We integrate driverless transport in steelworks. One stainless works needs a yellow, driverless yard vehicle to carry coils between its halls and keep them dry on the way.

1. Payload 10 t: two coils of up to 5 t, 610 mm bore, up to 1,050 mm outside diameter and 1,100 mm long. Their outer wraps are finished surfaces and may carry no weight.
2. A crane's C-hook, with an arm 200 mm wide, sets down and fetches each coil from the vehicle's right, with nobody beside it.
3. The load must be covered in rain. The cover opens or closes by itself within 20 s.
4. Largest size 4.5 m long, 2.3 m wide and 3.1 m high. It must turn within a 7 m outside radius.
5. 5 km/h fully loaded. It must start, climb and park on 4% ramps, and keep all wheels carrying where one front wheel stands 50 mm higher than the other.
6. Floor slabs take 5.5 t per wheel.
7. 80 V supply and 15 kW traction, to share the works' spares. The charging posts give 80 V DC at up to 250 A. One charge lasts an 8-hour shift, half of it driving. The works' fork truck must be able to take the battery out.
8. ISO 3691-4 applies. When docking at 0.25 m/s, a touch at either end must stop the vehicle.
9. We add this site's navigation settings, radio and sensors ourselves. We need a lockable, rainproof enclosure and at least three spare sensor connections at each end.
10. 20 vehicles a year, at no more than 150,000 euros each, with one-off tooling below 20,000 euros.

The designer's answer:

## Where ten tonnes land

Each coil weighs 49 kN. I place them 125 mm ahead of the vehicle's middle and 1,055 mm behind it, on a 2,880 mm wheelbase. The rear axle then takes 66% of the payload. With an estimated 4.5 t empty mass shared evenly, the axles carry 8.9 t and 5.6 t. Only the rear axle resists roll, so both coils 50 mm off centre add 0.36 t to one rear wheel, which makes 4.8 t. Two axles are enough for the floor, on solid tyres rated 6 t behind and 4.7 t in front.

| Choice | Taken | Alternative | Why it loses |
|---|---|---|---|
| Coil support | Arms through the bore | Saddles on the deck | They load the finished outer wraps |
| Arm support | Posts on the left only | Posts on both sides | The right posts block the hook |
| Cover | Pleated cloth on bows, 790 mm folded | Rigid sliding hood | It parks over some 2.4 m, so the vehicle grows to about 5.7 m |
| Steering | Front wheels | All wheels | It doubles knuckles and cylinder, and 7 m doesn't need it |
| Front axle | Swings 3° each way | Rigid | One wheel can hang free on a 50 mm step |
| Drive | One motor and differential | Two wheel motors | A second motor, inverter and brake cost more |

## Two arms inside a 610 mm bore

The arms stand 410 mm apart between centres. This leaves 310 mm between them for the 200 mm hook, 294 mm between the caps on their tips, and 290 mm beside the stiffening cheeks at their roots.

The bore wedges them together. Once the rubber pad is squashed, the bore bears on the arm's rounded corner, whose centre lies 235 mm out and 161 mm above the coil's. Each arm therefore gets 24.5 kN down and 24.5 × 235/161 = 36 kN inward.

The arms are 180 × 100 × 10 hollow section in S355. With the coil's centre 620 mm from the post's face, the bare arm sees 24.5 kN × 620 mm / 215 cm³ + 36 kN × 620 mm / 152 cm³, about 220 MPa against 355 yield. Posts of the same section twist as well. I estimate 19 mm of inward movement at each tip, still to be tested.

A laser sensor on each rack measures the coil's face. The vehicle doesn't start with a coil more than 50 mm off centre. One face shows this only if the coil's length is known; how the vehicle learns it must be settled with the buyer.

## A cover that clears the hook's path

Nine running bows follow one fixed bow. Chains on both deck edges pull the leading bow, and one cross shaft drives both, so its feet travel together. Two tiers of scissor links on each side space the other bows. The gearmotor's 60 N m on a 60.7 mm sprocket radius gives 990 N at about 150 mm/s, so 2,384 mm take 16 s. Safety edges on the leading legs stop the cover and back it off.

## Frame and running gear

Two 300 × 150 × 10 beams carry everything. With both coils 50 mm off centre, the worse beam bends with 29 kN m, and 29 kN m / 627 cm³ = 46 MPa from the payload.

The rear axle is bolted rigidly to the frame, so the racks stay steady under the crane. The front axle swings on a 50 mm pin. Its two bushes see 55 kN / (2 × 50 × 27 mm²) = 20 MPa.

| Axis | Needed | Available |
|---|---|---|
| Drive, 4% ramp, 2% rolling drag | 142 kN × 0.06 × 0.375 m = 3.2 kN m | 3.7 kN m rated, 6.8 peak |
| Parking, 4% ramp | 142 kN × 0.04 × 0.375 m = 2.1 kN m | 150 N m × 45 = 6.75 kN m |
| Steering near straight, friction 0.7, wheels free to roll | 0.7 × 55 kN × (240 mm / √8) / 130 mm = 25 kN | 2,258 mm² × 14 MPa = 31.6 kN |
| Steering at full lock, standing | about 37 kN, as the inner lever shrinks to 68 mm | 31.6 kN |

Full lock is thus reached only while rolling, and the vehicle controller must be set not to call for it at a standstill. The reduction is 15:1 in the differential and 3:1 in each rear hub. At peak torque, each half shaft's 30 mm neck carries 1,133 N m, or 214 MPa in shear.

## Twenty a year, with little tooling

The price and tooling limits decide the processes. They also decide that all four wheels share one hub, spindle, bearing set and drum, so 80 hubs a year come from one pattern.

| Pieces | Material | Process | What it asks of the shape |
|---|---|---|---|
| Beams, racks, bumpers | S355 | Sawn section and laser-cut plate, welded | Straight cuts and mitres |
| Doors, fascias, cowls, cabinet | DC01, 2 and 3 mm | Laser, folded where needed | Inside radius of one thickness |
| Hubs; drums | Ductile iron; cast iron | Sand-cast, turned | Round, simple cores |
| Spindles, half shafts, ring gears | 42CrMo4 | Turned, hobbed or broached | Run-out for the cutter |
| Planets, kingpins | 16MnCr5 | Turned, case-hardened | Ground seats |
| Knuckles | C45 | Milled from a block | Three set-ups |
| Cover | Coated cloth on S235 bows | Heat-set and sewn; bent tube | Three panel shapes, repeated |
| Cover rails | 6063-T6 | Extrusion, sawn and drilled | One section throughout |

Wheels, differential, motor, hydraulics, battery modules, sensors and controllers are bought.

## Cables past moving parts

Traction and charging cables pass through the bulkheads. Signal cables run between the main beams and up through the cabinet's floor. Loops serve the swinging axle, the control door and, from bow to bow, the safety edges. Hoses and brake lines to the front axle are flexible rubber. Each end has a distributor with sixteen sensor sockets, twelve of them used.

## Building and reaching it

The welded frame gets its power units and battery first, then the cover drive, both axles and the wheels. Bumpers and fascias follow, then bows, cabinet, cloth, end wall, racks and side doors.

Four side doors swing up for service. The battery leaves to the right on a fork truck, once its door, cables and bolts are off and the bar below the opening is unscrewed. If the door were only swung up, it would keep the truck's mast 0.65 m from the vehicle's side.

## Check against the brief

| Need | Verdict |
|---|---|
| 1. 10 t | Arms hold a still load by calculation; the posts' stress and the welds' fatigue life must be worked out, then posts and welds tested at 125% load |
| 1. Weight on the bore only | Met: the largest coil hangs about 190 mm above the racks' feet |
| 2. Hook | Met: 290 mm at the cheeks, about 256 mm between the caps of loaded arms by estimate |
| 3. Rain cover | The largest coil passes under the header with 2,445 − 2,431 = 14 mm to spare at nominal sizes; tolerances of bore, racks and bows still to be summed; the lips' sealing to be tested in rain |
| 3. 20 s | Met: 16 s |
| 4. Size | Met: 4.07 × 2.08 × 2.73 m, within 4.5 × 2.3 × 3.1 m |
| 4. Turning | Met: about 6.3 m of 7 m |
| 5. Speed and ramps | Met by calculation: 5.9 km/h on the level; 5 km/h on 4% takes 11.8 kW at the wheels, from a 15 kW motor |
| 5. Uneven ground | Met: 60 mm even between the front tyres' inner edges |
| 6. Wheel load | Met: 4.8 t of 5.5 t, on the estimated empty mass |
| 7. 80 V, 15 kW, 250 A charging | Ratings met: 76.8 V battery, 15 kW motor, 250 A socket. A full charge takes about 88 V; the buyer must say whether the posts reach it |
| 7. Shift | To be tested: about 26 of 43 kWh by estimate |
| 7. Battery removal | Met, with its door taken off: 860 mm tray, 890 mm between bulkheads |
| 8. ISO 3691-4 | Open while the docking miss stands; risk assessment, braking distances and stability to be worked out, then tested |
| 8. Docking touch | **Missed** outside the bumpers' width and height; within them to be tested, on 77 mm of travel |
| 9. Enclosure | Lockable; rainproofing to be tested |
| 9. Spare connections | Met: four at each end, three needed |
| 10. Price and tooling | Not costed, which must be done from quotes before release; shared wheel ends, front-only steering, one motor and folded sheet serve them |

The header is deep so that its corner lips have 173 mm of length to seal against the end wall. With a straight lower edge it would clear only 998 mm of diameter, and a 1,050 mm coil would stand 26 mm too high. Between those lips the edge is therefore 40 mm higher over a width of 1,500 mm, and the safety edges' lead runs above it. That clears the largest coil by 14 mm and leaves the lips their length; their sealing has still to be tested in rain.

The bumpers reach about 0.68 m either side of centre, while the cabinet reaches 0.87 m and the folded cover 1.04 m. Outside the bumpers only the scanners protect people, and the vehicle could push a person without stopping. No vehicle may leave us until contact bumpers span each end's full width and contact strips guard the faces above, clear of scanners, lamps, stop buttons and door gaps, all with enough travel to stop it from docking speed. The bumper's travel also suits docking speed only; at travel speed the scanners must stop the vehicle. Still to be worked out are how so wide a bar swings in evenly on arms 0.2 m from the middle, and where strips with enough travel fit. The model has neither: its bumpers are narrow and the faces above them bare.

design.py (build123d, millimetres) builds the pieces and their assembly, and ends with product, the parts list, where each made piece names the folder of its shop programs. Its other words: bodies: what moves as one, the first standing still; joins: how the copies of a body hold; joints: a tree, each at 0 in the pose drawn; stops: copies that meet at the end of a range; loops: pins that close a linkage; couples: gears, screws, belts and cables; rolls: how it runs on the floor; springs: their two ends; cables: drawn only; order: each copy with the way it comes from, and how far; show: about six seconds of the product at work; along: threaded on before the wire is fixed; slings: cloth or cord fast to two bodies; bends: pressed aside as the other moves; carries: the load of its use; yearly: how many are made in a year; spec: the ratings, loads, sizes and flows of such a product; drives: what moves each axis; tools: tool points with their payload; tolerances: datums, sizes and fits that matter, by piece. Part 1 of 7:

FILE: design.py
"""Driverless 10 t coil carrier with a folding rain cover. +x is the front (cabinet), +y the left."""
from functools import cache
from math import acos, cos, degrees, hypot, pi, radians, sin, sqrt, tan

from build123d import *


# Wheels
TYRE_D, TYRE_LUGS = 750, 24
TYRE_W, DRIVE_TYRE_W = 240, 290  # 250-15 in front, 355/50-15 under the coils
RIM_SEAT_D, RIM_FLANGE_D, RIM_DISC_T = 381, 420, 12  # 15 inch rim
AXLE_X, AXLE_Z, TYRE_Y = 1440, TYRE_D / 2, 690
WHEEL_PCD, WHEEL_BOLTS = 260, 12

# Frame; hollow sections are (width, height, wall) to EN 10219
BEAM, BEAM_Y, BEAM_X = (150, 300, 10), 150, 1800
SILL, SILL_REAR = (80, 200, 5), -1830
CROSS, FRONT_CROSS = (100, 200, 5), (100, 200, 8)
PLINTH, LEDGE, LEDGE_X = (150, 80, 8), (80, 40, 6), 1750
FRAME_Z, SKIRT_Z, BODY_Y, BODY_TOP = 880, 180, 700, 923
BEAM_Z, SILL_Y = FRAME_Z - BEAM[1], BODY_Y + SILL[0]
SIDE_T, ARCH_R, ARCH_Z = 5, 405, 400
INNER_Y = BODY_Y - SIDE_T
DECK_T, DECK_REAR, DECK_FRONT, DECK_Y = 8, -1700, 1545, 772
DECK_Z = FRAME_Z + SILL[1] + DECK_T
HATCH, HATCH_AT = (440, 360), (1210, 150)  # over the cover motor
BULKHEAD_T, BULKHEAD_XS, BAY_Y = 6, (445, 945), 175
FLOOR_Z, FLOOR_T, RUNNER_T = 205, 8, 10
BAY_X = (BULKHEAD_XS[0] + BULKHEAD_T + BULKHEAD_XS[1]) / 2
STATION_YS, STATION_BOLTS = (300, 555), (380, 140)  # two units on each bay floor
END_T, NOSE_T = 10, 6
NOSE_Y, NOSE_BAR, NOSE_BAR_Z, BRACKET_T = 180, (50, 50, 4), 840, 12  # the bar carries cowl and scanner
END_HOLE, END_HOLE_Z, DUCT_HOLE, DUCT_Y, DUCT_Z, GROMMET_HOLE = 70, 670, 120, 360, 740, 16  # cable ways

# Side doors as (rear edge, front edge), louvre fields as (middle, columns, slot length)
DOOR_T, DOOR_TOP, DOOR_SCREW = 2, 825, 16
RIGHT_DOORS = ((-1025, -503), (-497, 497), (503, 1025))
LEFT_DOORS = ((-1025, -548), (-542, 134), (140, 1025))
RIGHT_VENTS, LEFT_VENTS = ((-755, 2, 178), (0, 3, 158), (755, 2, 178)), ((-830, 2, 108), (-207, 3, 158))
VENT_Z, VENT_ROWS, VENT_PITCH, VENT_SLOT, VENT_WEB = 555, 22, 16, 7, 12
PANEL_AT, PANEL_SIZE = (825, 570), (180, 135)
BUTTON_Z, BUTTON_PITCH = 390, (52, 60)
BEZEL, BEZEL_Z, BEZEL_W = (230, 340), 490, 10
SOCKET_AT, SOCKET_SIZE = (-640, 652), (130, 165)
LATCH_Z, LATCH_SIZE, LATCH_DISH, OPENING_ZS = 300, (92, 78), (64, 56), (230, 795)
FLAP_PIVOT, FLAP_OPEN, FLAP_PAD = (686, 845), 85, (50, 100, 5)  # four of the doors swing up on concealed hinges
LEAF_Y = BODY_Y - FLAP_PAD[2] - FLAP_PIVOT[0]
# The two big doors weigh 40 N m when open. A gas spring lifts each with 46 N m, and their hinges are set to 5 N m each
STRUT_DOORS, STRUT_FOOT, STRUT_HEAD, STRUT_W = ("Control door", "Battery door"), (640, 420), (656, 715), 20
STRUT_X = BULKHEAD_XS[0] - BRACKET_T - STRUT_W / 2
STRUT_RIB_X = STRUT_X - (STRUT_W + BRACKET_T) / 2
FLAPS = {"Control door": (1, LEFT_DOORS[2], (STRUT_RIB_X, 700)), "Vent door": (1, LEFT_DOORS[1], (-483, 75)),  # side, edges and hinges
         "Battery door": (-1, RIGHT_DOORS[1], (-STRUT_RIB_X, STRUT_RIB_X)), "Pump door": (-1, RIGHT_DOORS[2], (565, 905))}
GRILLE_AT, GRILLE_SLOT, GRILLE_ROWS = (1105, 778), (70, 8), 5  # ahead of the control door

# Ends
NOSE_X, KINK_Y, WING_ANGLE, SKIN_T = 1952, 470, 20, 3
FASCIA_Z, SEAM_LOW, SEAM_HIGH, SEAM_GAP, SEAM_YS = 360, 735, 805, 7, (305, 370)
COWL_CHAMFER, COWL_BACK, SIDE_END = 40, 1702, 1843
WING_L = (BODY_Y - KINK_Y) / cos(radians(WING_ANGLE))
CORNER_X = NOSE_X - WING_L * sin(radians(WING_ANGLE))
LAMP_S, LAMP_Z, LAMP_SIZE, STOP_Z, RADAR_Z, CAMERA_Z, STATUS_Z = 80, 595, (76, 250), 770, 412, 600, 662
RADAR_SIZE, CAMERA_SIZE = (104, 66), (36, 44)
SCANNER_S, SCANNER_OUT, NOTCH_S, GUARD_ZS, GUARD_T = 262, 22, 181, (405, 535, 640), 6
GUARD_SCREWS, SCANNER_LEAD_Z = [(NOTCH_S - 22, z) for z in (470, 590)], 510
SCANNER_SCREWS, FIELD_BOX_PITCH = [(-25, 0), (25, 0)], 190
FIELD_BOX_SIZE, PORT_YS, PORT_ZS, PORT_H = (170, 110, 35), (-60, -20, 20, 60), (-39, -13, 13, 39), 8
FASCIA_SCREWS, CORNER_SCREW = (1925, 95), (1854, 755)
COWL_SCREW_X, COWL_SCREW_YS = 1875, (-420, -140, 140, 420)  # ahead of the cabinet, where a driver reaches them
REMOTE_AT = (-1790, 360)
BUMPER, BUMPER_X, BUMPER_Z, BUMPER_WING = (60, 120, 4), 2005, 250, 215
# Each bumper hangs on two arms and swings in as a whole, wherever it is struck. Its 77 mm stop the laden vehicle from the docking speed of 0.3 m/s
BUMPER_PIVOT, BUMPER_SWING, BUMPER_ARM_W, BUMPER_ARM_PLAY = (1910, 690), 10, 40, 1
BUMPER_ROD_Y, BUMPER_ROD_D, ROD_SLOT, YOKE_T, REBOUND, REBOUND_Y = 150, 22, (28, 12), 6, 20, 90  # the slot's width, and the rod's rise in it
SLEEVE_D, SLEEVE_WALL = 50, 8
BUMPER_BACK = BUMPER_X - BUMPER[0] / 2

# Wheel ends, measured outward from the spindle's seating face
SEAT_Y, DRIVE_SEAT_Y, SPINDLE_PCD, SPINDLE_BORE, SPINDLE_FLANGE_T, SEAL_D = 435, 415, 124, 46, 18, 100
INNER_BEARING, OUTER_BEARING = (85, 130, 29), (80, 125, 29)  # ISO 355: 32017 X and 32016 X; their pressure centres lie either side of the tyre's middle
CUP_SHOULDER_D = 117  # abuts the flat faces of both cups, and clears both cages
SEAL_W, INNER_W, FLANGE_W, OUTER_W, WHEEL_W, CARRIER_W, RING_W, CAP_W = 39, 52, 100, 111, 125, 156, 183, 245
HUB_D, HUB_BARREL_D, HUB_FLANGE_D, HUB_PILOT_D, CAP_PCD, CAP_T = 226, 152, 292, 190, 206, 10
DRUM_D, DRUM_PCD, DRUM_BORE, DRUM_SCREWS = 286, 185, 260, 8
MODULE, SUN_TEETH, PLANET_TEETH, BACKLASH, GEAR_W = 2.5, 24, 24, 0.16, 45
CARRIER_D, CARRIER_BORE, CARRIER_T, CARRIER_CHEEK, WINDOW = 174, 80, 30, 9, (76, GEAR_W + 1, 6)
CARRIER_H = CARRIER_T + WINDOW[1] + CARRIER_CHEEK
PLANET_COUNT, PIN_RACE, PIN_END, PIN_GRIP = 4, 25, 22, 0.05
RING_TEETH, PLANET_R = SUN_TEETH + 2 * PLANET_TEETH, MODULE * (SUN_TEETH + PLANET_TEETH) / 2
NOSE_MODULE, NOSE_TEETH, NOSE_L, RELIEF_D, RELIEF_L = 1.5, 48, 17, 67, 12  # the spindle's spline for the carrier
LOCK_ANGLE, LOCK_W = 45, CARRIER_W + RELIEF_L - 4  # the carrier's set screw, reached through the hub's drain
HALF_SHAFT_Y, SUN_L, SPLINE_MODULE, SPLINE_TEETH, SPLINE_L = 70, 56, 2, 18, 35
SOCKET_PLAY = 3  # the half shaft ends short of the floor of the differential's socket; its sun floats between the spindle's nose and the cap
HALF_SHAFT_L = DRIVE_SEAT_Y + CAP_W - 3 - HALF_SHAFT_Y - SOCKET_PLAY
NECK_D, NECK_L, NECK_R = 30, 24, 3  # where the hob runs out
DIFF_RATIO, PLUG_R = 15, 55
PILOT_D, PILOT_DEPTH, PILOT_PLAY, SEAT_GRIP, SLIDE_PLAY, NEEDLE_D, NEEDLE_L = 90, 7, 0.12, 0.03, 0.03, 32, 38
RING_DOWEL, SPINDLE_DOWEL, PAD_DOWEL, DOWEL_DEPTH, DOWEL_GRIP = (10, 32), (12, 32), (16, 40), 16, 0.02

# Drive axle
DIFF_Y, DIFF_PCD, DIFF_NOSE, MOTOR_PCD, MOTOR_L, BRAKE_L = 110, 250, 250, 280, 360, 70
AXLE_TUBE, INNER_FLANGE_T, OUTER_FLANGE_T = (120, 25), 30, 35
CHEEK_Y, PAD_T, FRAME_PAD_T, PAD_Y, PAD_BOLTS, PAD_DOWEL_X = 195, 20, 25, 175, (340, 60), 120
PAD_Z = BEAM_Z - FRAME_PAD_T - PAD_T

# Steering axle
KINGPIN_Y, KINGPIN_D, KNUCKLE_H, THRUST_H, AXLE_PLATE_T = 380, 50, 144, 14, 25
THRUST_D, THRUST_SEAT, SHIM_T = 70, (84, 1), 1
TOP_PLATE_Z, LOW_PLATE_Z = KNUCKLE_H / 2 + THRUST_H - THRUST_SEAT[1], -KNUCKLE_H / 2 - SHIM_T - 0.2
BUSH_D, BUSH_L, BUSH_FLANGE, WEB_X, WEB_T, WEB_Y = 60, 23, (68, 4), 40, 20, 325
KINGPIN_FLAT, FLAT_W, DOG, GREASE_W, GREASE_R, NIPPLE_Z = 23, 56, (8.5, 6), 4, 23.5, 24
KINGPIN_LOCK, KINGPIN_LOCK_R, KINGPIN_SCREW_L = 30, 58, 50  # the lock screw points so many degrees inward of straight ahead
KINGPIN_CAP, KINGPIN_CAP_PCD = (98, 6), 80
BUSH_SEAT = BUSH_D - 0.07  # the grip of H7/s6
BUSH_BORE = KINGPIN_D + 0.04  # bought 0.1 over (D8); the press closes it by 0.06
ARM_X, ARM_IN, ARM_T, ROD_EYE_Y, STEER_STROKE, LINK_T = 130, 18, 24, 235, 68, 10
LINK_PIN_D, EYE_D = 20, 23
LINK_L = KINGPIN_Y - ARM_IN - ROD_EYE_Y
CYLINDER_BOLTS = (190, 108)
PIVOT_D, PIVOT_L, SWING, SWING_STOP_YS = 90, 192, 3, (250, 320)
AXLE_TOP = AXLE_Z + TOP_PLATE_Z + AXLE_PLATE_T
PIVOT_Z = AXLE_TOP + PIVOT_D / 2

# Battery
TRAY, TRAY_T, TRAY_BOLTS = (860, 1320, 150), 4, (826, 1100)
BEARER, BEARER_YS, RUNNER_W = (60, 30, 3), (-480, -170, 170, 480), 60
MODULE_SIZE, MODULE_XS, MODULE_Y, MODULE_BOLTS = (190, 560, 280), (-300, -100, 100, 300), 325, 590

# Cabinet
CAB_FRONT, CAB_Y, CAB_Z, CAB_TOP, CAB_T, CAB_RETURN, CAB_LIP, MULLION_LAP = 1801, 870, 960, 2500, 2, 90, 50, 26
CAB_DOOR_X, CAB_DOOR_DEPTH, CAB_DOOR_GAP = 1835, 26, 12
HINGE_AT, HINGE_ZS, LOCK_AT = (1822, 856), (1110, 1515, 1920, 2325), (55, 2420)
CATCH_ZS, LOCK_GUIDE_ZS, LOCK_THROW = (1090, 1760), (1100, 1770, 2350), 26  # each lock also lifts a bar, whose hooks draw the door to the mullion
CAB_BUTTON_XS, CAB_BUTTON_Z = (1620, 1675, 1730), 1245
SKIN_SCREW_YS, FLASHING = (110, 420, 730), (1720, 65)
CAB_BOLT_X, CAB_BOLT_YS, CAB_BOLT_Z = 1600, (-600, -250, 250, 600), 1020
ENTRY, ENTRY_SCREWS, DATA_HOLE = (130, 180, 10), [(0, 78), (0, -78)], (38, 32)  # where the cables come through the floor
BACKPLATE, BACKPLATE_Z, BOSS_L, BOSS_GRID = (1300, 1000), 1750, 25, (1220, 920)
BOARD, BOARD_HOLES = (140, 90), (130, 80)
BOARD_PLUGS = {"supply": (45, 35), "safety": (0, 35), "bus": (-45, 35), "lamps": (-40, -35), "cover": (45, -35)}
ROOF_X, DUCT, LIDAR_BOX, ANTENNA_BOX = 1700, (190, 840, 55), (160, 190, 70), (150, 150, 30)
ANTENNA_Y, RADIO_Y, AERIAL_Y = 335, 195, -140

# End wall
WALL_X, WALL_Y, WALL_TOP, WALL_TUBE = -1640, 820, 2580, (60, 60, 3)
WALL_SHEETS, RIB_COUNT, RIB_DEPTH, RIB_SLOPE = 3, 3, 34, 26  # ribs to a sheet
RIB_R = 8  # inside their folds
WALL_BOLT_X, WALL_BOLT_YS, GUSSET_Y = WALL_X + 22, (-600, -200, 200, 600), 764
BOX_TAB, BOX_TAB_YS, BOX_TAB_Z = (105, 62), (786, 806), 1134

# Coil racks; heights above the deck. A 5 t coil with an eye of 610 mm or more presses each arm 24.5 kN down and up to 36 kN inward
RACK_XS, POST_X, RACK_X, RACK_Y, RACK_RIGHT = (125, -1055), 205, 530, 750, -450
RACK_BASE, RACK_ARM, RACK_TIE, RACK_GUIDE, RACK_BRACE = (100, 100, 10), (100, 180, 10), (25, 50), (80, 60, 4), (50, 80, 5)
KNEE, KNEE_LAP, KNEE_T, ARM_CHEEK, ARM_PAD = (260, 130), 70, 10, (172, 320), (1380, 60, 15)
ARM_Z, ARM_TIP_Y, TIE_Z, GUIDE_Y, GUIDE_TOP, BRACE_TOP, BRACE_ANGLE = 817, -760, 567, 680, 1298, 765, 21
LUG_X, LUG_YS, LUG_T = (POST_X + RACK_X - RACK_BASE[0] / 2) / 2, (590, -340), 20
CROSS_XS = (-1650, *sorted(x + s * POST_X for x in RACK_XS for s in (1, -1)), 715, 1495)  # one under each post
COIL_SENSOR_Z, COIL_SENSOR_PITCH, SIGHT_HOLE, RACK_CABLE_X = 1150, 90, 24, -330
CLIP_X, CLIP_ZS = -POST_X - 42, (370, 150)

# Cover
BOWS, BOW_PITCH, BOW_TUBE, BOW_R = 9, 84, (30, 30, 2), 90
BOW_Y, BOW_FOOT, SHOULDER_Z, BOW_TOP, SHOULDER_ANGLE = 870, 1040, 2425, 2545, 35
BOW_XS = [DECK_FRONT - BOW_TUBE[0] / 2 - k * BOW_PITCH for k in range(BOWS + 1)]
ROOF_Y = BOW_Y - (BOW_TOP - SHOULDER_Z) * tan(radians(SHOULDER_ANGLE))
PLEAT_DEPTH, CLOTH_T, HEM_Z, SEAM = 162, 0.5, 880, 10
HEADER, HEADER_Z, COVER_STOP = (1750, 210), 2510, 20
HEADER_ARCH = (1500, 40)  # the lower edge is higher between the corner lips, and clears a coil of 1,050 mm
LIP_REACH, LIP_PRESS = 55, 2  # the lips slide 42 mm over the end wall, so they still seal when the bow's top lags by 11
HEADER_STRIP, HEADER_RIVETS = (1700, 20), [(270 * k, 0) for k in range(-3, 4)]
HEADER_STRIP_Z = HEADER[1] / 2 - 12
EDGE_H, EDGE_ZS = 45, (1095, 2385)  # safety edges on the leading bow's legs
FESTOON_Y, FESTOON_Z, FESTOON_DROP = 815, 1900, 210  # their lead hangs in loops from bow to bow
COVER_TRAVEL = BOW_XS[-1] - PAD_T / 2 - COVER_STOP - WALL_X
SCISSOR_ZS, SCISSOR_A, SCISSOR_W, SCISSOR_T = (1360, 2150), 200, 30, 4  # two tiers keep the bows parallel
SCISSOR_H = sqrt(SCISSOR_A ** 2 - (BOW_PITCH / 2) ** 2)
RAIL, RAIL_Z, RAIL_XS, SPACER_T = (30, 80), 1012, (-1755, 1500), 20
SPACER_XS = (-1640, -1070, -500, 70, 640, 1210, 1460)
ROLLER_D, ROLLER_XS, LEAD_ROLLER_XS, TRACK_PLAY = 40, (0,), (21, -120), 1
TROLLEY_W, TROLLEY_T, ROLLER_Z = 44, 6, RAIL_Z - TRACK_PLAY / 2  # folded, the trolleys leave room for a finger
CHAIN_PITCH, CHAIN_LINKS, SPROCKET_TEETH, CHAIN_H, CHAIN_W = 12.7, 516, 30, 12, 17  # ISO 606 08B-1
TAB_T, TAB_H, TAB_Y, TAB_HOLE = 1.6, 8.9, 12.7, 4.3  # its K1 attachment
SPROCKET_R = CHAIN_PITCH / 2 / sin(pi / SPROCKET_TEETH)
SHAFT_X, CHAIN_Y, SHAFT_D = 1340, SILL_Y + SPACER_T / 2, 25
IDLER_X, TAKE_UP = SHAFT_X - (CHAIN_LINKS - SPROCKET_TEETH) * CHAIN_PITCH / 2, 26
ACCESS_D = 60  # a socket reaches the idler's bolt over the whole take-up
GUIDE, GUIDE_L, GUIDE_GAP, GUIDE_HOLES = (20, 15), 734, 8, (-150, 150)
GUIDE_XS = [DECK_REAR + 10 + GUIDE_L / 2 + k * (GUIDE_L + GUIDE_GAP) for k in range(4)]
GUIDE_SCREW_XS = [x + hole for x in GUIDE_XS for hole in GUIDE_HOLES]
BOX_XS, BOX_Y, SWITCH_Z = (-1850, -1700), 880, 1110
WORM_BOLTS, UNIT_BOLTS, BEARING_PAD_T, COLLAR_AT = (150, 90), 99, 15, 35

X, Y, Z = Vector(1, 0, 0), Vector(0, 1, 0), Vector(0, 0, 1)
SIDES, LEAD_IN = (1, -1), 0.8
PITCH = {3: 0.5, 4: 0.7, 5: 0.8, 6: 1, 8: 1.25, 10: 1.5, 12: 1.75, 16: 2, 20: 2.5}
CLINCH = {4: (5.4, 7.9, 2), 5: (6.4, 8.7, 2)}  # self-clinching nuts: hole, body and height
SHOULDER_SCREWS = {"Bumper pivot": (20, 25, 16, 22, 30, 14), "Strut screw": (8, 20, 6, 11, 13, 5.5), "Lock bar screw": (7, 4, 5, 7, 11, 2.7)}  # shoulder, thread and head: across and long


# Features that many pieces share
def place(origin, z=Z, x=None):
    """A place with its z axis, and its x axis if that matters."""
    return Location(Plane(origin, x_dir=x or (Y if abs(Vector(z).X) > 0.9 else X), z_dir=z))


def level(z):
    return Plane.XY.offset(z)


def grid(du, dv, u=0, v=0):
    return [(u + a * du / 2, v + b * dv / 2) for a in SIDES for b in SIDES]


def ring(pcd, count, start=0):
    return [(pcd / 2 * cos(a), pcd / 2 * sin(a)) for a in (radians(start + 360 * k / count) for k in range(count))]


def outline(corners, plane=Plane.XY):
    """A closed sketch through corners (u, v) or (u, v, radius)."""
    with BuildSketch(plane) as sketch:
        Polygon(*[c[:2] for c in corners], align=None)
        for radius in {c[2] for c in corners if len(c) > 2}:
            vertices = sketch.vertices()
            fillet([vertices.sort_by_distance((*c[:2], 0))[0] for c in corners if c[2:] == (radius,)], radius)
    return sketch.sketch


def oblong(length, width, radius=0, spots=((0, 0),), plane=Plane.XY):
    with BuildSketch(plane) as sketch:
        with Locations(*spots):
            RectangleRounded(length, width, radius) if radius else Rectangle(length, width)
    return sketch.sketch


def discs(d, spots=((0, 0),), plane=Plane.XY):
    with BuildSketch(plane) as sketch:
        with Locations(*spots):
            Circle(d / 2)
    return sketch.sketch


def slots(width, run, spots, angle=0):
    """Each runs from its spot in the direction of angle."""
    with BuildSketch() as sketch:
        with Locations(*[(u + run / 2 * cos(radians(angle)), v + run / 2 * sin(radians(angle))) for u, v in spots]):
            SlotCenterToCenter(run, width, angle)
    return sketch.sketch


def hexagon(across_flats, plane=Plane.XY):
    with BuildSketch(plane) as sketch:
        RegularPolygon(across_flats / 2, 6, major_radius=False, rotation=30)
    return sketch.sketch


def pad(sketch, height, way=Z):
    extrude(sketch, height, dir=way)


def cut(sketch, depth, way=Z):
    extrude(sketch, depth, dir=way, mode=Mode.SUBTRACT)


def holes(d, spots, depth, plane=Plane.XY):
    cut(discs(d, spots, plane), depth, plane.z_dir)


def tapped(d, spots, depth, plane=Plane.XY):
    """Blind threads, drilled three pitches deeper."""
    holes(d, spots, depth, plane)
    holes(round(d - PITCH[d] + 0.01, 1), spots, depth + 3 * PITCH[d], plane)


def lead_in(d, spots, plane):
    """Chamfers at the mouths of holes; the plane's z points into them."""
    for spot in spots:
        add(Solid.make_cone(d / 2 + LEAD_IN, d / 2 - LEAD_IN, 2 * LEAD_IN, Plane(plane.from_local_coords(spot), z_dir=plane.z_dir)), mode=Mode.SUBTRACT)


def block(x0, x1, y0, y1, z0, z1, radius=0):
    pad(oblong(x1 - x0, y1 - y0, radius, [((x0 + x1) / 2, (y0 + y1) / 2)], level(z0)), z1 - z0)


def spun(corners, mode=Mode.ADD):
    revolve(outline(corners, Plane.XZ), Axis.Z, mode=mode)


def turned(start, outside, inside=(), lead=0.5):
    """A turned body from steps (diameter, end), with a lead-in on each outer corner."""
    def steps(rows):
        return [p for (d, z), z0 in zip(rows, [start] + [row[1] for row in rows]) for p in ((d / 2, z0), (d / 2, z))]
    points = [Vector(p) for p in steps(outside) + steps(inside or [(0, outside[-1][1])])[::-1]]
    corners = []
    for a, b, c in zip(points[-1:] + points, points, points[1:] + points[:1]):
        broken = lead and b.X > 0 and (b - a).cross(c - b).Z > 0 and min((b - a).length, (c - b).length) > 2 * lead
        corners += [b + (a - b).normalized() * lead, b + (c - b).normalized() * lead] if broken else [b]
    spun([(p.X, p.Y) for p in corners])


def hollow(section, plane):
    width, height, wall = section
    with BuildSketch(plane) as sketch:
        RectangleRounded(width, height, 2 * wall)
        RectangleRounded(width - 2 * wall, height - 2 * wall, wall, mode=Mode.SUBTRACT)
    return sketch.sketch


def tube(section, x0, x1, mitres=(0, 0)):
    """A hollow section along x; a positive mitre makes its +y side the longer one."""
    spare = 3 * section[0] * any(mitres)
    pad(hollow(section, Plane.YZ.offset(x0 - spare)), x1 - x0 + 2 * spare, X)
    for x, way, mitre in zip((x0, x1), SIDES, map(radians, mitres)) if spare else ():
        split(bisect_by=Plane((x, 0, 0), z_dir=(way * cos(mitre), sin(mitre), 0)))


def setback(angle, t):
    """From the outside corner of a fold to where its radius begins; the inside radius is one thickness."""
    return 2 * t * tan(radians(abs(angle)) / 2)


def fold(plane, a, b, angle, t):
    """A bend along the edge a to b, with the metal on its left. Gives the next wall's plane: x along the edge, y away from it."""
    a, b = plane.from_local_coords(a), plane.from_local_coords(b)
    edge = Plane((a + b) / 2, x_dir=a - b, z_dir=plane.z_dir)
    axis = Axis(edge.origin + edge.z_dir * (2 * t if angle > 0 else -t), edge.x_dir * (1 if angle > 0 else -1))
    revolve(oblong((a - b).length, t, 0, [(0, t / 2)], Plane(edge.origin, x_dir=edge.x_dir, z_dir=-edge.y_dir)), axis, abs(angle))
    return Plane(Location(edge) * Pos(0, 0, 2 * t if angle > 0 else -t) * Rot(X=angle) * Pos(0, 0, -2 * t if angle > 0 else t))


def flange(plane, a, b, length, t, angle=90):
    """A square flange, length past its bend."""
    wall = fold(plane, a, b, angle, t)
    pad(oblong(hypot(a[0] - b[0], a[1] - b[1]), length, 0, [(0, length / 2)], wall), t, wall.z_dir)
    return wall


def pan(length, width, height, t, sides=range(4)):
    """A tray of these outside sizes, open toward +z, with walls on the -y, +x, +y and -x sides."""
    y0, x1, y1, x0 = (way * (size / 2 - 2 * t * (k in sides)) for k, (way, size) in enumerate(((-1, width), (1, length), (1, width), (-1, length))))
    corners = [(x0, y0), (x1, y0), (x1, y1), (x0, y1)]
    pad(outline(corners), t)
    for k in sides:
        flange(Plane.XY, corners[k], corners[(k + 1) % 4], height - 2 * t, t)


def strip(points, t, plane):
    """The section of a folded strip along its middle line; corners are (u, v, inside radius)."""
    line = [Vector(p[:2]) for p in points]
    normals = [Z.cross(b - a).normalized() for a, b in zip(line, line[1:])]
    faces = []
    for side in SIDES:
        face = []
        for p, given, m, n in zip(line, points, normals[:1] + normals, normals + normals[-1:]):
            q = p + (m + n) * (side * t / 2 / (1 + m.dot(n)))
            face.append((q.X, q.Y, *(radius + t * (m.cross(n).Z * side < 0) for radius in given[2:])))
        faces += face[::side]
    return outline(faces, plane)


def tooth_points(teeth, backlash, tip, root, module=MODULE):
    """Five points up and five down each 20 degree involute tooth; tip and root are in modules."""
    pitch = module * teeth / 2
    base = pitch * cos(radians(20))
    involute = lambda r: tan(acos(min(base / r, 1))) - acos(min(base / r, 1))
    half = lambda r: (pi * module / 2 - backlash) / (2 * pitch) + involute(pitch) - involute(r)
    low, high = max(base, pitch - root * module + 0.5), pitch + tip * module
    radii = [pitch - root * module, low, (2 * low + high) / 3, (low + 2 * high) / 3, high]
    return [[(r * cos(a), r * sin(a)) for way in (-1, 1) for r in radii[::-way] for a in [2 * pi * k / teeth + way * half(r)]] for k in range(teeth)]


def gear(teeth, plane=Plane.XY, backlash=BACKLASH, tip=1, root=1.25, module=MODULE):
    rows = tooth_points(teeth, backlash, tip, root, module)
    with BuildSketch(plane) as sketch:
        with BuildLine():
            for p, following in zip(rows, rows[1:] + rows[:1]):
                Line(p[0], p[1])
                Spline(*p[1:5])
                Line(p[4], p[5])
                Spline(*p[5:9])
                Polyline(p[8], p[9], following[0])
        make_face()
    return sketch.sketch


def wing(side, along, z, out=0):
    """A place on the angled part of the front fascia: z outward, y up."""
    c, s = cos(radians(WING_ANGLE)), sin(radians(WING_ANGLE))
    return place((NOSE_X - along * s + out * c, side * (KINK_Y + along * c + out * s), z), (c, side * s, 0), (-side * s, c, 0))


# Frame: one weldment
def make_right_main_beam():
    with BuildPart() as part:
        tube(BEAM, -BEAM_X, BEAM_X)
    return part.part


def make_left_main_beam():
    with BuildPart() as part:
        add(make_right_main_beam())
        holes(8, grid(*WORM_BOLTS, SHAFT_X), BEAM[2], level(BEAM[1] / 2 - BEAM[2]))
    return part.part


def make_cross_member():
    with BuildPart() as part:
        tube(CROSS, -BODY_Y, BODY_Y)
    return part.part


def make_front_cross_member():
    with BuildPart() as part:
        tube(FRONT_CROSS, -BODY_Y, BODY_Y)
        holes(8, [(y, CAB_BOLT_Z - FRAME_Z - CROSS[1] / 2) for y in CAB_BOLT_YS], FRONT_CROSS[2], Plane.XZ.offset(FRONT_CROSS[0] / 2 - FRONT_CROSS[2]))
    return part.part


def make_rear_cross_member():
    with BuildPart() as part:
        add(make_cross_member())
        holes(10, [(y, CROSS_XS[0] - WALL_BOLT_X) for y in WALL_BOLT_YS], CROSS[2], level(CROSS[1] / 2 - CROSS[2]))  # tapped in line with the deck
    return part.part


GUIDE_ZS = [RAIL_Z + SPROCKET_R - CHAIN_H / 2 - GUIDE[1] / 2, RAIL_Z - SPROCKET_R - CHAIN_H / 2 - GUIDE[1] / 2]
BOX_SCREW = (sum(BOX_XS) / 2 + 40, BODY_Y + SILL[0] / 2)


def sill(side):
    middle, (width, height, wall) = FRAME_Z + SILL[1] / 2, SILL
    outer, inner = (Plane.XZ.offset(-width / 2 if way * side > 0 else width / 2 - wall) for way in SIDES)
    with BuildPart() as part:
        tube(SILL, SILL_REAR, DECK_FRONT)
        holes(50, [(SHAFT_X, RAIL_Z - middle)], wall, outer)
        holes(50, [(SHAFT_X, RAIL_Z - middle)], wall, inner)
        holes(TAKE_UP + 17, [(IDLER_X - TAKE_UP / 2, RAIL_Z - middle)], wall, outer)
        holes(ACCESS_D, [(IDLER_X - TAKE_UP / 2, RAIL_Z - middle)], wall, inner)
        holes(5, [(x, z - middle) for x in GUIDE_SCREW_XS for z in GUIDE_ZS], wall, outer)
        for z in (-height / 2, height / 2 - wall):
            holes(5, [(BOX_SCREW[0], 0)], wall, level(z))
        if side > 0:
            holes(GROMMET_HOLE, [(x + RACK_CABLE_X, 20) for x in RACK_XS], wall, level(height / 2 - wall))
            holes(GROMMET_HOLE, [(x + RACK_CABLE_X, 0) for x in RACK_XS], wall, inner)
    return part.part


def make_left_sill():
    return sill(1)


def make_right_sill():
    return sill(-1)


def make_sill_plug():
    with BuildPart() as part:
        turned(-1.5, [(ACCESS_D + 5, 0), (ACCESS_D, SILL[2]), (ACCESS_D + 1, SILL[2] + 2)], [(0, 0), (ACCESS_D - 5, SILL[2] + 2)], 0)
    return part.part


PLINTH_X = DECK_FRONT + PLINTH[0] / 2


def make_plinth():
    with BuildPart() as part:
        tube(PLINTH, -INNER_Y, INNER_Y)
        holes(8, [(y, PLINTH_X - CAB_BOLT_X) for y in CAB_BOLT_YS], PLINTH[2], level(PLINTH[1] / 2 - PLINTH[2]))
        holes(5, [(y, -x) for x, y in ENTRY_SCREWS], PLINTH[2], level(PLINTH[1] / 2 - PLINTH[2]))
        holes(50, [(-35, 0), (35, 0)], PLINTH[1], level(-PLINTH[1] / 2))
        holes(DATA_HOLE[1], [(0, -DATA_HOLE[0])], PLINTH[1], level(-PLINTH[1] / 2))
    return part.part


def make_ledge_bar():
    with BuildPart() as part:
        tube(LEDGE, -INNER_Y, INNER_Y)
    return part.part


NOSE_BAR_X = BEAM_X + END_T + NOSE_BAR[0] / 2


def make_nose_bar():
    with BuildPart() as part:
        tube(NOSE_BAR, -INNER_Y, INNER_Y)
    return part.part


def make_cowl_bracket():
    back, front, foot, top = NOSE_BAR_X - 17, COWL_SCREW_X + 14, NOSE_BAR_Z + NOSE_BAR[1] / 2, BODY_TOP - SKIN_T
    with BuildPart() as part:
        pad(outline([(back, foot), (NOSE_BAR_X + 17, foot), (front, top - 24), (front, top), (back, top)]), BRACKET_T)
        tapped(6, [(COWL_SCREW_X, BRACKET_T / 2)], 12, Plane.XZ.offset(-top))
    return part.part


def make_scanner_post():
    """Hangs from the nose bar, clear of the steered tyre; the scanner's plate is screwed to its edge, through the fascia. x points inward."""
    low, top, lead = GUARD_SCREWS[0][1] - 14, NOSE_BAR_Z - NOSE_BAR[1] / 2, SCANNER_LEAD_Z
    with BuildPart() as part:
        pad(outline([(0, low), (28, low), (85, top - 95), (85, top), (0, top), (0, lead + 12), (11, lead + 12, 5), (11, lead - 12, 5), (0, lead - 12)]), PAD_T)
        tapped(8, [(z, PAD_T / 2) for _, z in GUARD_SCREWS], 18, Plane.YZ)
    return part.part


def make_corner_tab():
    """In the step of the side wall, behind the fascia's return."""
    with BuildPart() as part:
        block(SIDE_END, CORNER_SCREW[0] + 9, CORNER_SCREW[1] - 25, SEAM_HIGH + SEAM_GAP, 0, FLOOR_T)
        holes(6, [CORNER_SCREW], FLOOR_T)
    return part.part


def make_bulkhead():
    beam, low = BEAM_Y + BEAM[0] / 2, FLOOR_Z - 2 * FLOOR_T
    half = [(BAY_Y, low), (INNER_Y, low), (INNER_Y, FRAME_Z), (beam, FRAME_Z), (beam, BEAM_Z), (BAY_Y - 60, BEAM_Z), (BAY_Y - 60, BEAM_Z - 15), (BAY_Y, BEAM_Z - 45, 20)]
    with BuildPart() as part:
        pad(outline(half), BULKHEAD_T)
        holes(DUCT_HOLE, [(DUCT_Y, DUCT_Z)], BULKHEAD_T)
    return part.part


def make_bay_floor():
    with BuildPart() as part:
        block(BULKHEAD_XS[0] + BULKHEAD_T - BAY_X, BULKHEAD_XS[1] - BAY_X, BAY_Y, INNER_Y - 4, 0, FLOOR_T)  # water drains along the wall
        holes(8, [p for y in STATION_YS for p in grid(*STATION_BOLTS, 0, y)], FLOOR_T)
    return part.part


SILL_BAR_SCREWS = [(s * (BULKHEAD_XS[0] - RUNNER_W / 2), FLOOR_Z + RUNNER_T / 2) for s in SIDES]


def make_battery_runner():
    with BuildPart() as part:
        block(BULKHEAD_XS[0] - RUNNER_W, BULKHEAD_XS[0], -INNER_Y, INNER_Y, 0, RUNNER_T)
        holes(11, [(TRAY_BOLTS[0] / 2, s * TRAY_BOLTS[1] / 2) for s in SIDES], RUNNER_T)
        for side in SIDES:
            tapped(5, [(0, 0)], 14, Plane((SILL_BAR_SCREWS[0][0], side * INNER_Y, RUNNER_T / 2), z_dir=Y * -side))
    return part.part


FLAP_BASE, FLAP_LEAF = [(s * 20, 23) for s in SIDES], [(0, -77), (0, -89)]  # screws, from the hinge's pin: along, up


def door_screws(door):
    return [(x, z) for x in (door[0] + DOOR_SCREW, door[1] - DOOR_SCREW) for z in (SKIRT_Z + DOOR_SCREW, DOOR_TOP - DOOR_SCREW)]


def side_wall(side, doors):
    half = [(AXLE_X + ARCH_R, SKIRT_Z), (SIDE_END, ARCH_Z + 100), (SIDE_END, SEAM_HIGH + SEAM_GAP), (CORNER_X, SEAM_HIGH + SEAM_GAP), (CORNER_X, BODY_TOP - COWL_CHAMFER), (CORNER_X - COWL_CHAMFER, BODY_TOP)]
    with BuildPart() as part:
        pad(outline(half + [(-x, z) for x, z in half[::-1]]), SIDE_T)
        holes(2 * ARCH_R, [(s * AXLE_X, ARCH_Z) for s in SIDES], SIDE_T)
        cut(oblong(2 * ARCH_R, ARCH_Z, 0, [(s * AXLE_X, ARCH_Z / 2) for s in SIDES]), SIDE_T)
        cut(oblong(ARCH_R, 300, 0, [(s * (AXLE_X + ARCH_R), ARCH_Z - 40) for s in SIDES]), SIDE_T)
        cut(oblong(CROSS[0] + 1, 100, 0, [(x, FRAME_Z + 50) for x in CROSS_XS]), SIDE_T)
        for rear, front in doors:
            x0, x1 = max(rear + 28, -BULKHEAD_XS[1] + 2), min(front - 28, BULKHEAD_XS[1] - 2)
            z0, z1 = 0 if (rear, front) == RIGHT_DOORS[1] else OPENING_ZS[0], OPENING_ZS[1]  # the battery's opening is open below, for the forks
            cut(oblong(x1 - x0, z1 - z0, 4, [((x0 + x1) / 2, (z0 + z1) / 2)]), SIDE_T)
        holes(5, door_screws(doors[0]), SIDE_T)
        holes(5.5, [(x + u, FLAP_PIVOT[1] + z) for hand, _, xs in FLAPS.values() if hand == side for x in xs for u, z in FLAP_BASE], SIDE_T)
        if side > 0:
            cut(oblong(*GRILLE_SLOT, 0, [(GRILLE_AT[0], GRILLE_AT[1] + (k - GRILLE_ROWS // 2) * VENT_PITCH) for k in range(GRILLE_ROWS)]), SIDE_T)
    return part.part


def make_left_side_wall():
    return side_wall(1, LEFT_DOORS)


def make_right_side_wall():
    return side_wall(-1, RIGHT_DOORS)


def make_sill_bar():
    """Closes the battery's opening below, and takes its door's latch."""
    with BuildPart() as part:
        block(RIGHT_DOORS[1][0] + 29, RIGHT_DOORS[1][1] - 29, SKIRT_Z, OPENING_ZS[0], 0, SIDE_T)
        with Locations(*[(x, z, SIDE_T) for x, z in SILL_BAR_SCREWS]):
            CounterSinkHole(2.75, 5.65, counter_sink_angle=90)
    return part.part


RACK_BOLTS = [(x + s * LUG_X, y) for x in RACK_XS for s in SIDES for y in LUG_YS]
HATCH_SCREWS = grid(HATCH[0] - 30, HATCH[1] + 30)
SWITCH_XS, TAB_SCREWS = (BOW_XS[-1], BOW_XS[-1] - COVER_TRAVEL), [(s * 19, 28) for s in SIDES]


def make_deck():
    with BuildPart() as part:
        block(DECK_REAR, DECK_FRONT, -DECK_Y, DECK_Y, 0, DECK_T)
        cut(oblong(*HATCH, 30, [HATCH_AT]), DECK_T)
        holes(6, [(HATCH_AT[0] + x, HATCH_AT[1] + y) for x, y in HATCH_SCREWS], DECK_T)
        holes(6, [(SWITCH_XS[0] + x, y - DECK_Y) for x, y in TAB_SCREWS], DECK_T)
        holes(22, RACK_BOLTS, DECK_T)
        holes(10, [(WALL_BOLT_X, y) for y in WALL_BOLT_YS], DECK_T)
        cut(oblong(20, 44, 9, [(x + RACK_CABLE_X, DECK_Y) for x in RACK_XS]), DECK_T)
        holes(GROMMET_HOLE, [(x + 120, -620) for x in SWITCH_XS], DECK_T)
    return part.part


def make_hatch():
    with BuildPart() as part:
        pad(oblong(HATCH[0] + 40, HATCH[1] + 60, 15), SKIN_T)
        holes(6.6, HATCH_SCREWS, SKIN_T)
    return part.part


def make_rack_nut_plate():
    with BuildPart() as part:
        pad(oblong(80, 80, 8), PAD_T)
        holes(20, [(0, 0)], PAD_T)
    return part.part


def make_end_plate():
    half = BEAM_Y + BEAM[0] / 2 + 5
    with BuildPart() as part:
        pad(outline([(-half + 25, BUMPER_Z - 50, 20), (half - 25, BUMPER_Z - 50, 20), (half, BEAM_Z), (half, FRAME_Z + 5), (-half, FRAME_Z + 5), (-half, BEAM_Z)]), END_T)
        cut(slots(*ROD_SLOT, [(s * BUMPER_ROD_Y, BUMPER_Z) for s in SIDES], 90), END_T)
        holes(END_HOLE, [(0, END_HOLE_Z)], END_T)
        holes(18, [(0, BUMPER_Z)], END_T)  # M18 x 1 for the bumper's switch
    return part.part


def make_end_brace():
    """Leads a blow on the bumper into the main beam."""
    return plate([(0, BEAM_Z), (-150, BEAM_Z), (-150, BEAM_Z - 20), (-20, BUMPER_Z + 35), (0, BUMPER_Z + 35)], END_T)


NOSE_Z, NOSE_H, FIELD_BOX_Z = (FASCIA_Z + SEAM_LOW) / 2, SEAM_LOW - FASCIA_Z + 2 * SKIN_T, 500


def make_nose_bracket():
    depth, t = NOSE_X - BEAM_X - END_T - 10, NOSE_T
    with BuildPart() as part:
        pan(2 * NOSE_Y, NOSE_H, depth, t, (0, 2))
        holes(END_HOLE, [(0, END_HOLE_Z - NOSE_Z)], t)
        holes(5, [(s * FIELD_BOX_PITCH / 2, FIELD_BOX_Z - NOSE_Z) for s in SIDES], t)
        holes(6, [(s * FASCIA_SCREWS[1], FASCIA_SCREWS[0] - BEAM_X - END_T) for s in SIDES], NOSE_H, Plane.XZ.offset(-NOSE_H / 2))
    return part.part


# Side doors
LATCH_SCREWS = grid(LATCH_SIZE[0] - 12, LATCH_SIZE[1] - 14)


def side_door(door, vent=None):
    hinges = [x for _, edges, xs in FLAPS.values() if edges == door for x in xs]
    with BuildPart() as part:
        block(*door, SKIRT_Z, DOOR_TOP, 0, DOOR_T, 4)
        holes(5.5, [(x, FLAP_PIVOT[1] + z) for x in hinges for _, z in FLAP_LEAF] or door_screws(door), DOOR_T)
        if hinges:
            cut(oblong(*LATCH_DISH, 6, [(sum(door) / 2, LATCH_Z)]), DOOR_T)
            holes(CLINCH[4][0], [(sum(door) / 2 + x, LATCH_Z + z) for x, z in LATCH_SCREWS], DOOR_T)
        if vent:
            middle, columns, length = vent
            with BuildSketch() as louvres:
                for row in range(VENT_ROWS):
                    short = {0: 22, 1: 7}.get(min(row, VENT_ROWS - 1 - row), 0)  # the field's corners are round
                    for column in range(columns):
                        first, last = short * (column == 0), short * (column == columns - 1)
                        with Locations((middle + (column - (columns - 1) / 2) * (length + VENT_WEB) + (first - last) / 2, VENT_Z + (row - (VENT_ROWS - 1) / 2) * VENT_PITCH)):
                            Rectangle(length - first - last, VENT_SLOT)
            cut(louvres.sketch, DOOR_T)
    return part.part


def make_short_door():
    return side_door(RIGHT_DOORS[0], RIGHT_VENTS[0])


def make_pump_door():
    return side_door(RIGHT_DOORS[2], RIGHT_VENTS[2])


def make_battery_door():
    return side_door(RIGHT_DOORS[1], RIGHT_VENTS[1])


def make_vent_door():
    return side_door(LEFT_DOORS[1], LEFT_VENTS[1])


SOCKET_SCREWS = grid(SOCKET_SIZE[0] - 16, SOCKET_SIZE[1] - 14)


def make_socket_door():
    with BuildPart() as part:
        add(side_door(LEFT_DOORS[0], LEFT_VENTS[0]))
        cut(oblong(SOCKET_SIZE[0] - 16, SOCKET_SIZE[1] - 32, 8, [SOCKET_AT]), DOOR_T)
        holes(CLINCH[4][0], [(SOCKET_AT[0] + x, SOCKET_AT[1] + z) for x, z in SOCKET_SCREWS], DOOR_T)
    return part.part


BUTTONS = [(PANEL_AT[0] + (k - 1.5) * BUTTON_PITCH[0], BUTTON_Z + s * BUTTON_PITCH[1] / 2) for s in SIDES for k in range(4)]
PANEL_SCREWS = grid(PANEL_SIZE[0] - 14, PANEL_SIZE[1] - 14)


def make_control_door():
    with BuildPart() as part:
        add(side_door(LEFT_DOORS[2]))
        cut(oblong(PANEL_SIZE[0] - 30, PANEL_SIZE[1] - 30, 3, [PANEL_AT]), DOOR_T)
        holes(CLINCH[4][0], [(PANEL_AT[0] + x, PANEL_AT[1] + z) for x, z in PANEL_SCREWS], DOOR_T)
        holes(22.3, BUTTONS, DOOR_T)  # IEC 60947-5-1 panel holes
    return part.part


def make_panel_bezel():
    with BuildPart() as part:
        pad(oblong(*BEZEL, 16), DOOR_T)
        cut(oblong(BEZEL[0] - 2 * BEZEL_W, BEZEL[1] - 2 * BEZEL_W, 6), DOOR_T)
    return part.part


FLAP_RIB_ZS, LATCH_BACK = (OPENING_ZS[0] + 10, OPENING_ZS[1] - 65), -20


def make_flap_rib():
    return bar(STIFFENER, FLAP_RIB_ZS[1] - FLAP_RIB_ZS[0])


def make_flap_base():
    """x is the pin and y points outward."""
    wall = INNER_Y - FLAP_PIVOT[0]
    with BuildPart() as part:
        block(-30, 30, wall - 6, wall, 12, 32)
        pad(oblong(14, 2 * wall, 0, [(s * 17.1, 0) for s in SIDES], level(-wall)), wall + 14)
        pad(discs(8, plane=Plane.YZ.offset(-12)), 24, X)
        holes(5, FLAP_BASE, 6, Plane.XZ.offset(-wall))
    return part.part


def make_flap_leaf():
    """A gooseneck, which swings round the upper edge of the wall's opening."""
    start = Plane.YZ.offset(-10)
    with BuildPart() as part:
        pad((discs(124, plane=start) - discs(112, plane=start)) & outline([(-70, -70), (LEAF_Y, -70), (LEAF_Y, 0), (-70, 0)], start), 20, X)
        block(-10, 10, -58, 0, -6, 0)
        pad(discs(16, plane=start), 20, X)
        block(-10, 10, LEAF_Y - 6, LEAF_Y, -95, -57)
        holes(8.04, [(0, 0)], 20, start)
        holes(5, FLAP_LEAF, 6, Plane.XZ.offset(-LEAF_Y))
    return part.part


def make_flap_pad():
    """Lies under the hinge's leaf and forks round the rib, so that the door's skin isn't bent between them."""
    (wide, long, t), top = FLAP_PAD, FLAP_LEAF[0][1] + 8
    with BuildPart() as part:
        block(-wide / 2, wide / 2, top - long, top, 0, t, 4)
        cut(oblong(STIFFENER[0], long, spots=[(0, FLAP_RIB_ZS[1] - FLAP_PIVOT[1] - long / 2)]), t)
        holes(5.5, FLAP_LEAF, t)
    return part.part


STRUT_SHUT = Vector(STRUT_HEAD) - Vector(STRUT_FOOT)
STRUT_OPEN = (Vector(STRUT_HEAD) - Vector(FLAP_PIVOT)).rotate(Axis.Z, FLAP_OPEN) + Vector(FLAP_PIVOT) - Vector(STRUT_FOOT)
STRUT_L, STRUT_STROKE, STRUT_GLAND = STRUT_SHUT.length, round(STRUT_OPEN.length - STRUT_SHUT.length + 1), 92


def make_strut_lug():
    """On the door's rib and on the bulkhead."""
    with BuildPart() as part:
        pad(oblong(2 * (BODY_Y - STIFFENER[0] - STRUT_HEAD[0]), 26), BRACKET_T)
        holes(6, [(0, 0)], BRACKET_T)
    return part.part


def strut_eye(z):
    start = Plane.YZ.offset(0.1 - STRUT_W / 2)
    pad(discs(16, [(0, z)], start), STRUT_W - 0.2, X)
    holes(8.1, [(0, z)], STRUT_W, start)


def make_strut_rod():
    piston = STRUT_GLAND + STRUT_STROKE
    with BuildPart() as part:
        turned(6, [(8, piston), (14.95, piston + 10)], lead=0)
        strut_eye(0)
    return part.part


def make_strut_tube():
    with BuildPart() as part:
        turned(STRUT_GLAND - 12, [(18, STRUT_L - 18), (8, STRUT_L - 6)], [(8.05, STRUT_GLAND), (15, STRUT_GLAND + STRUT_STROKE + 14), (0, STRUT_L - 6)])
        strut_eye(STRUT_L)
    return part.part


def make_latch_dish():
    with BuildPart() as part:
        pad(oblong(*LATCH_SIZE, 6), 2)
        pad(oblong(LATCH_DISH[0] - 1, LATCH_DISH[1] - 1, 6), 18, -Z)
        cut(oblong(LATCH_DISH[0] - 5, LATCH_DISH[1] - 5, 4, plane=level(2)), 14, -Z)
        holes(10.05, [(0, 0)], 6, level(-18))
        holes(4.5, LATCH_SCREWS, 2)
    return part.part

def make_latch_cam():
    with BuildPart() as part:
        turned(LATCH_BACK, [(16, -18.1), (10, -11.9), (20, -8)])
        block(-22, 22, -4, 4, -11, 1, 3)  # the wing
        pad(oblong(8, 8, plane=level(LATCH_BACK)), 4, -Z)
        holes(4, [(0, 0)], 12, level(LATCH_BACK - 4))
    return part.part


def make_latch_tongue():
    """Cranked; its ramps draw the door against the wall."""
    behind, reach = -DOOR_T - SIDE_T, LATCH_Z - OPENING_ZS[0] + 16
    with BuildPart() as part:
        block(-9, 9, -62, 9, LATCH_BACK - 4, LATCH_BACK)
        block(-9, 9, -62, -58, LATCH_BACK, behind - 2)
        pad(outline([(-9, behind - 4), (9, behind - 4), (9, behind - 2), (3, behind), (-3, behind), (-9, behind - 2)], Plane.XZ.offset(58)), reach - 58, -Y)
        cut(oblong(8, 8, plane=level(LATCH_BACK)), 4, -Z)
    return part.part


# Ends: fascia, cowl, scanner guard and bumper
def ears(size, v=0):
    return [(0, v + s * (size[1] / 2 + 8)) for s in SIDES]


def make_fascia():
    t, kink, corner = SKIN_T, setback(WING_ANGLE, SKIN_T), setback(90 - WING_ANGLE, SKIN_T)
    half, reach, tab, high = KINK_Y - kink, WING_L - kink - corner, NOSE_Y, SEAM_HIGH - FASCIA_Z
    top = [(half, SEAM_HIGH), (SEAM_YS[1], SEAM_HIGH), (SEAM_YS[0], SEAM_LOW)]
    with BuildPart() as part:
        pad(outline([(-half, FASCIA_Z), (half, FASCIA_Z), *top, *((-y, z) for y, z in top[::-1])]), t)
        cut(oblong(*CAMERA_SIZE, 3, [(0, CAMERA_Z)]), t)
        holes(CLINCH[4][0], ears(CAMERA_SIZE, CAMERA_Z), t)
        holes(8.2, [(0, STATUS_Z)], t)
        for a, b in (((-tab, FASCIA_Z), (tab, FASCIA_Z)), ((tab, SEAM_LOW), (-tab, SEAM_LOW))):
            wall = flange(Plane.XY, a, b, 40, t)
            holes(6.6, [(s * FASCIA_SCREWS[1], NOSE_X - FASCIA_SCREWS[0] - 2 * t) for s in SIDES], t, wall)
        for side in SIDES:
            wall = flange(Plane.XY, *[(side * half, z) for z in (FASCIA_Z, SEAM_HIGH)[::side]], reach, t, WING_ANGLE)
            at = lambda along, z: (side * (FASCIA_Z + high / 2 - z), along - kink)
            holes(CLINCH[5][0], [at(LAMP_S, LAMP_Z + s * (LAMP_SIZE[1] / 2 - 10)) for s in SIDES], t, wall)
            holes(14, [at(LAMP_S, LAMP_Z + 85)], t, wall)
            holes(22.3, [at(LAMP_S, STOP_Z)], t, wall)
            cut(oblong(*RADAR_SIZE[::-1], 4, [at(LAMP_S, RADAR_Z)], wall), t, wall.z_dir)
            holes(CLINCH[4][0], [at(LAMP_S, z) for _, z in ears(RADAR_SIZE, RADAR_Z)], t, wall)
            low = FASCIA_Z
            if side > 0:  # the scanner's corner
                low = GUARD_ZS[-1] + 30
                holes(9, [at(*spot) for spot in GUARD_SCREWS], t, wall)
                cut(oblong(low - GUARD_ZS[0], 100, 0, [at(NOTCH_S + 50, (low + GUARD_ZS[0]) / 2)], wall), t, wall.z_dir)
            wall = flange(wall, *[at(WING_L - corner, z) for z in (low, SEAM_HIGH)[::side]], CORNER_X - SIDE_END - 2 - corner, t, 90 - WING_ANGLE)
            holes(6.6, [(side * ((low + SEAM_HIGH) / 2 - CORNER_SCREW[1]), CORNER_X - corner - CORNER_SCREW[0])], t, wall)
    return part.part


def make_cowl():
    t, back, mitre = SKIN_T, setback(45, SKIN_T), tan(radians(WING_ANGLE / 2))
    inset, slope = COWL_CHAMFER + back, COWL_CHAMFER * sqrt(2) - 2 * back
    drop = lambda z: BODY_TOP - inset - z - SEAM_GAP
    end = lambda i: (INNER_Y - 1 - KINK_Y + i * sin(radians(WING_ANGLE))) / cos(radians(WING_ANGLE))
    joint = lambda i: (i + t) * mitre + 0.2
    spot = lambda side, along: tuple(wing(side, along, 0, -inset).position)[:2]
    with BuildPart() as part:
        rim = [(COWL_BACK, INNER_Y - 1), spot(1, end(inset)), spot(1, inset * mitre)]
        pad(outline([(x, -y) for x, y in rim] + rim[::-1]), t)
        holes(6.6, [(COWL_SCREW_X, y) for y in COWL_SCREW_YS], t)
        upper, lower = KINK_Y - joint(inset), KINK_Y - joint(back)
        wall = fold(Plane.XY, (NOSE_X - inset, -upper), (NOSE_X - inset, upper), -45, t)
        pad(outline([(-upper, 0), (upper, 0), (lower, slope), (-lower, slope)], wall), t, wall.z_dir)
        wall = fold(wall, (lower, slope), (-lower, slope), -45, t)
        edge = [(lower, 0), (lower, drop(SEAM_HIGH)), (SEAM_YS[1] - 3, drop(SEAM_HIGH)), (SEAM_YS[0] - 3, drop(SEAM_LOW))]
        pad(outline(edge + [(-u, v) for u, v in edge[::-1]], wall), t, wall.z_dir)
        for side in SIDES:
            first, last = joint(inset), end(COWL_CHAMFER - t)
            wall = fold(Plane.XY, *[spot(side, s) for s in (first, last)[::side]], -45, t)
            at = lambda along, v: (side * ((first + last) / 2 - along), v)
            foot = [at(joint(back), slope), at(end(0), slope)]
            pad(outline([at(last, 0), at(first, 0), *foot][::side], wall), t, wall.z_dir)
            flange(wall, *foot[::side], drop(SEAM_HIGH), t, -45)
    return part.part


def guard_plate():
    """Round the scanner; x runs along the fascia's wing and y outward."""
    with BuildPart() as part:
        pad(discs(128), GUARD_T)
        block(NOTCH_S - SCANNER_S - 10, 0, GUARD_T - SCANNER_OUT, 30, 0, GUARD_T)
        cut(oblong(200, 40, 0, [(0, -60)]), GUARD_T)
    return part.part


def make_scanner_plate():
    with BuildPart() as part:
        block(66 - SCANNER_S, 36 - NOTCH_S, GUARD_ZS[0] - 8, GUARD_ZS[-1] + GUARD_T + 8, 0, GUARD_T, 4)
        holes(9, [(-along, z) for along, z in GUARD_SCREWS], GUARD_T)
    return part.part


def make_scanner_shelf():
    with BuildPart() as part:
        add(guard_plate())
        holes(5.5, SCANNER_SCREWS, GUARD_T)
    return part.part


def make_scanner_guard():
    with BuildPart() as part:
        add(guard_plate())
        holes(94, [(0, 0)], GUARD_T)
        cut(oblong(64, 30, 0, [(0, -40)]), GUARD_T)
    return part.part


def make_bumper_bar():
    with BuildPart() as part:
        tube(BUMPER, -KINK_Y, KINK_Y, (WING_ANGLE / 2,) * 2)
    return part.part


def make_bumper_wing():
    with BuildPart() as part:
        tube(BUMPER, 0, BUMPER_WING, (WING_ANGLE / 2, 0))
    return part.part


def end_cap(section, t):
    with BuildPart() as part:
        pad(oblong(section[0] - 2, section[1] - 2, 2 * section[2] - 1), t)
    return part.part


def make_bumper_cap():
    return end_cap(BUMPER, SKIN_T)


YOKE_X, BUMPER_ARM_Y = BEAM_X - REBOUND, NOSE_Y + PAD_T + BUMPER_ARM_PLAY
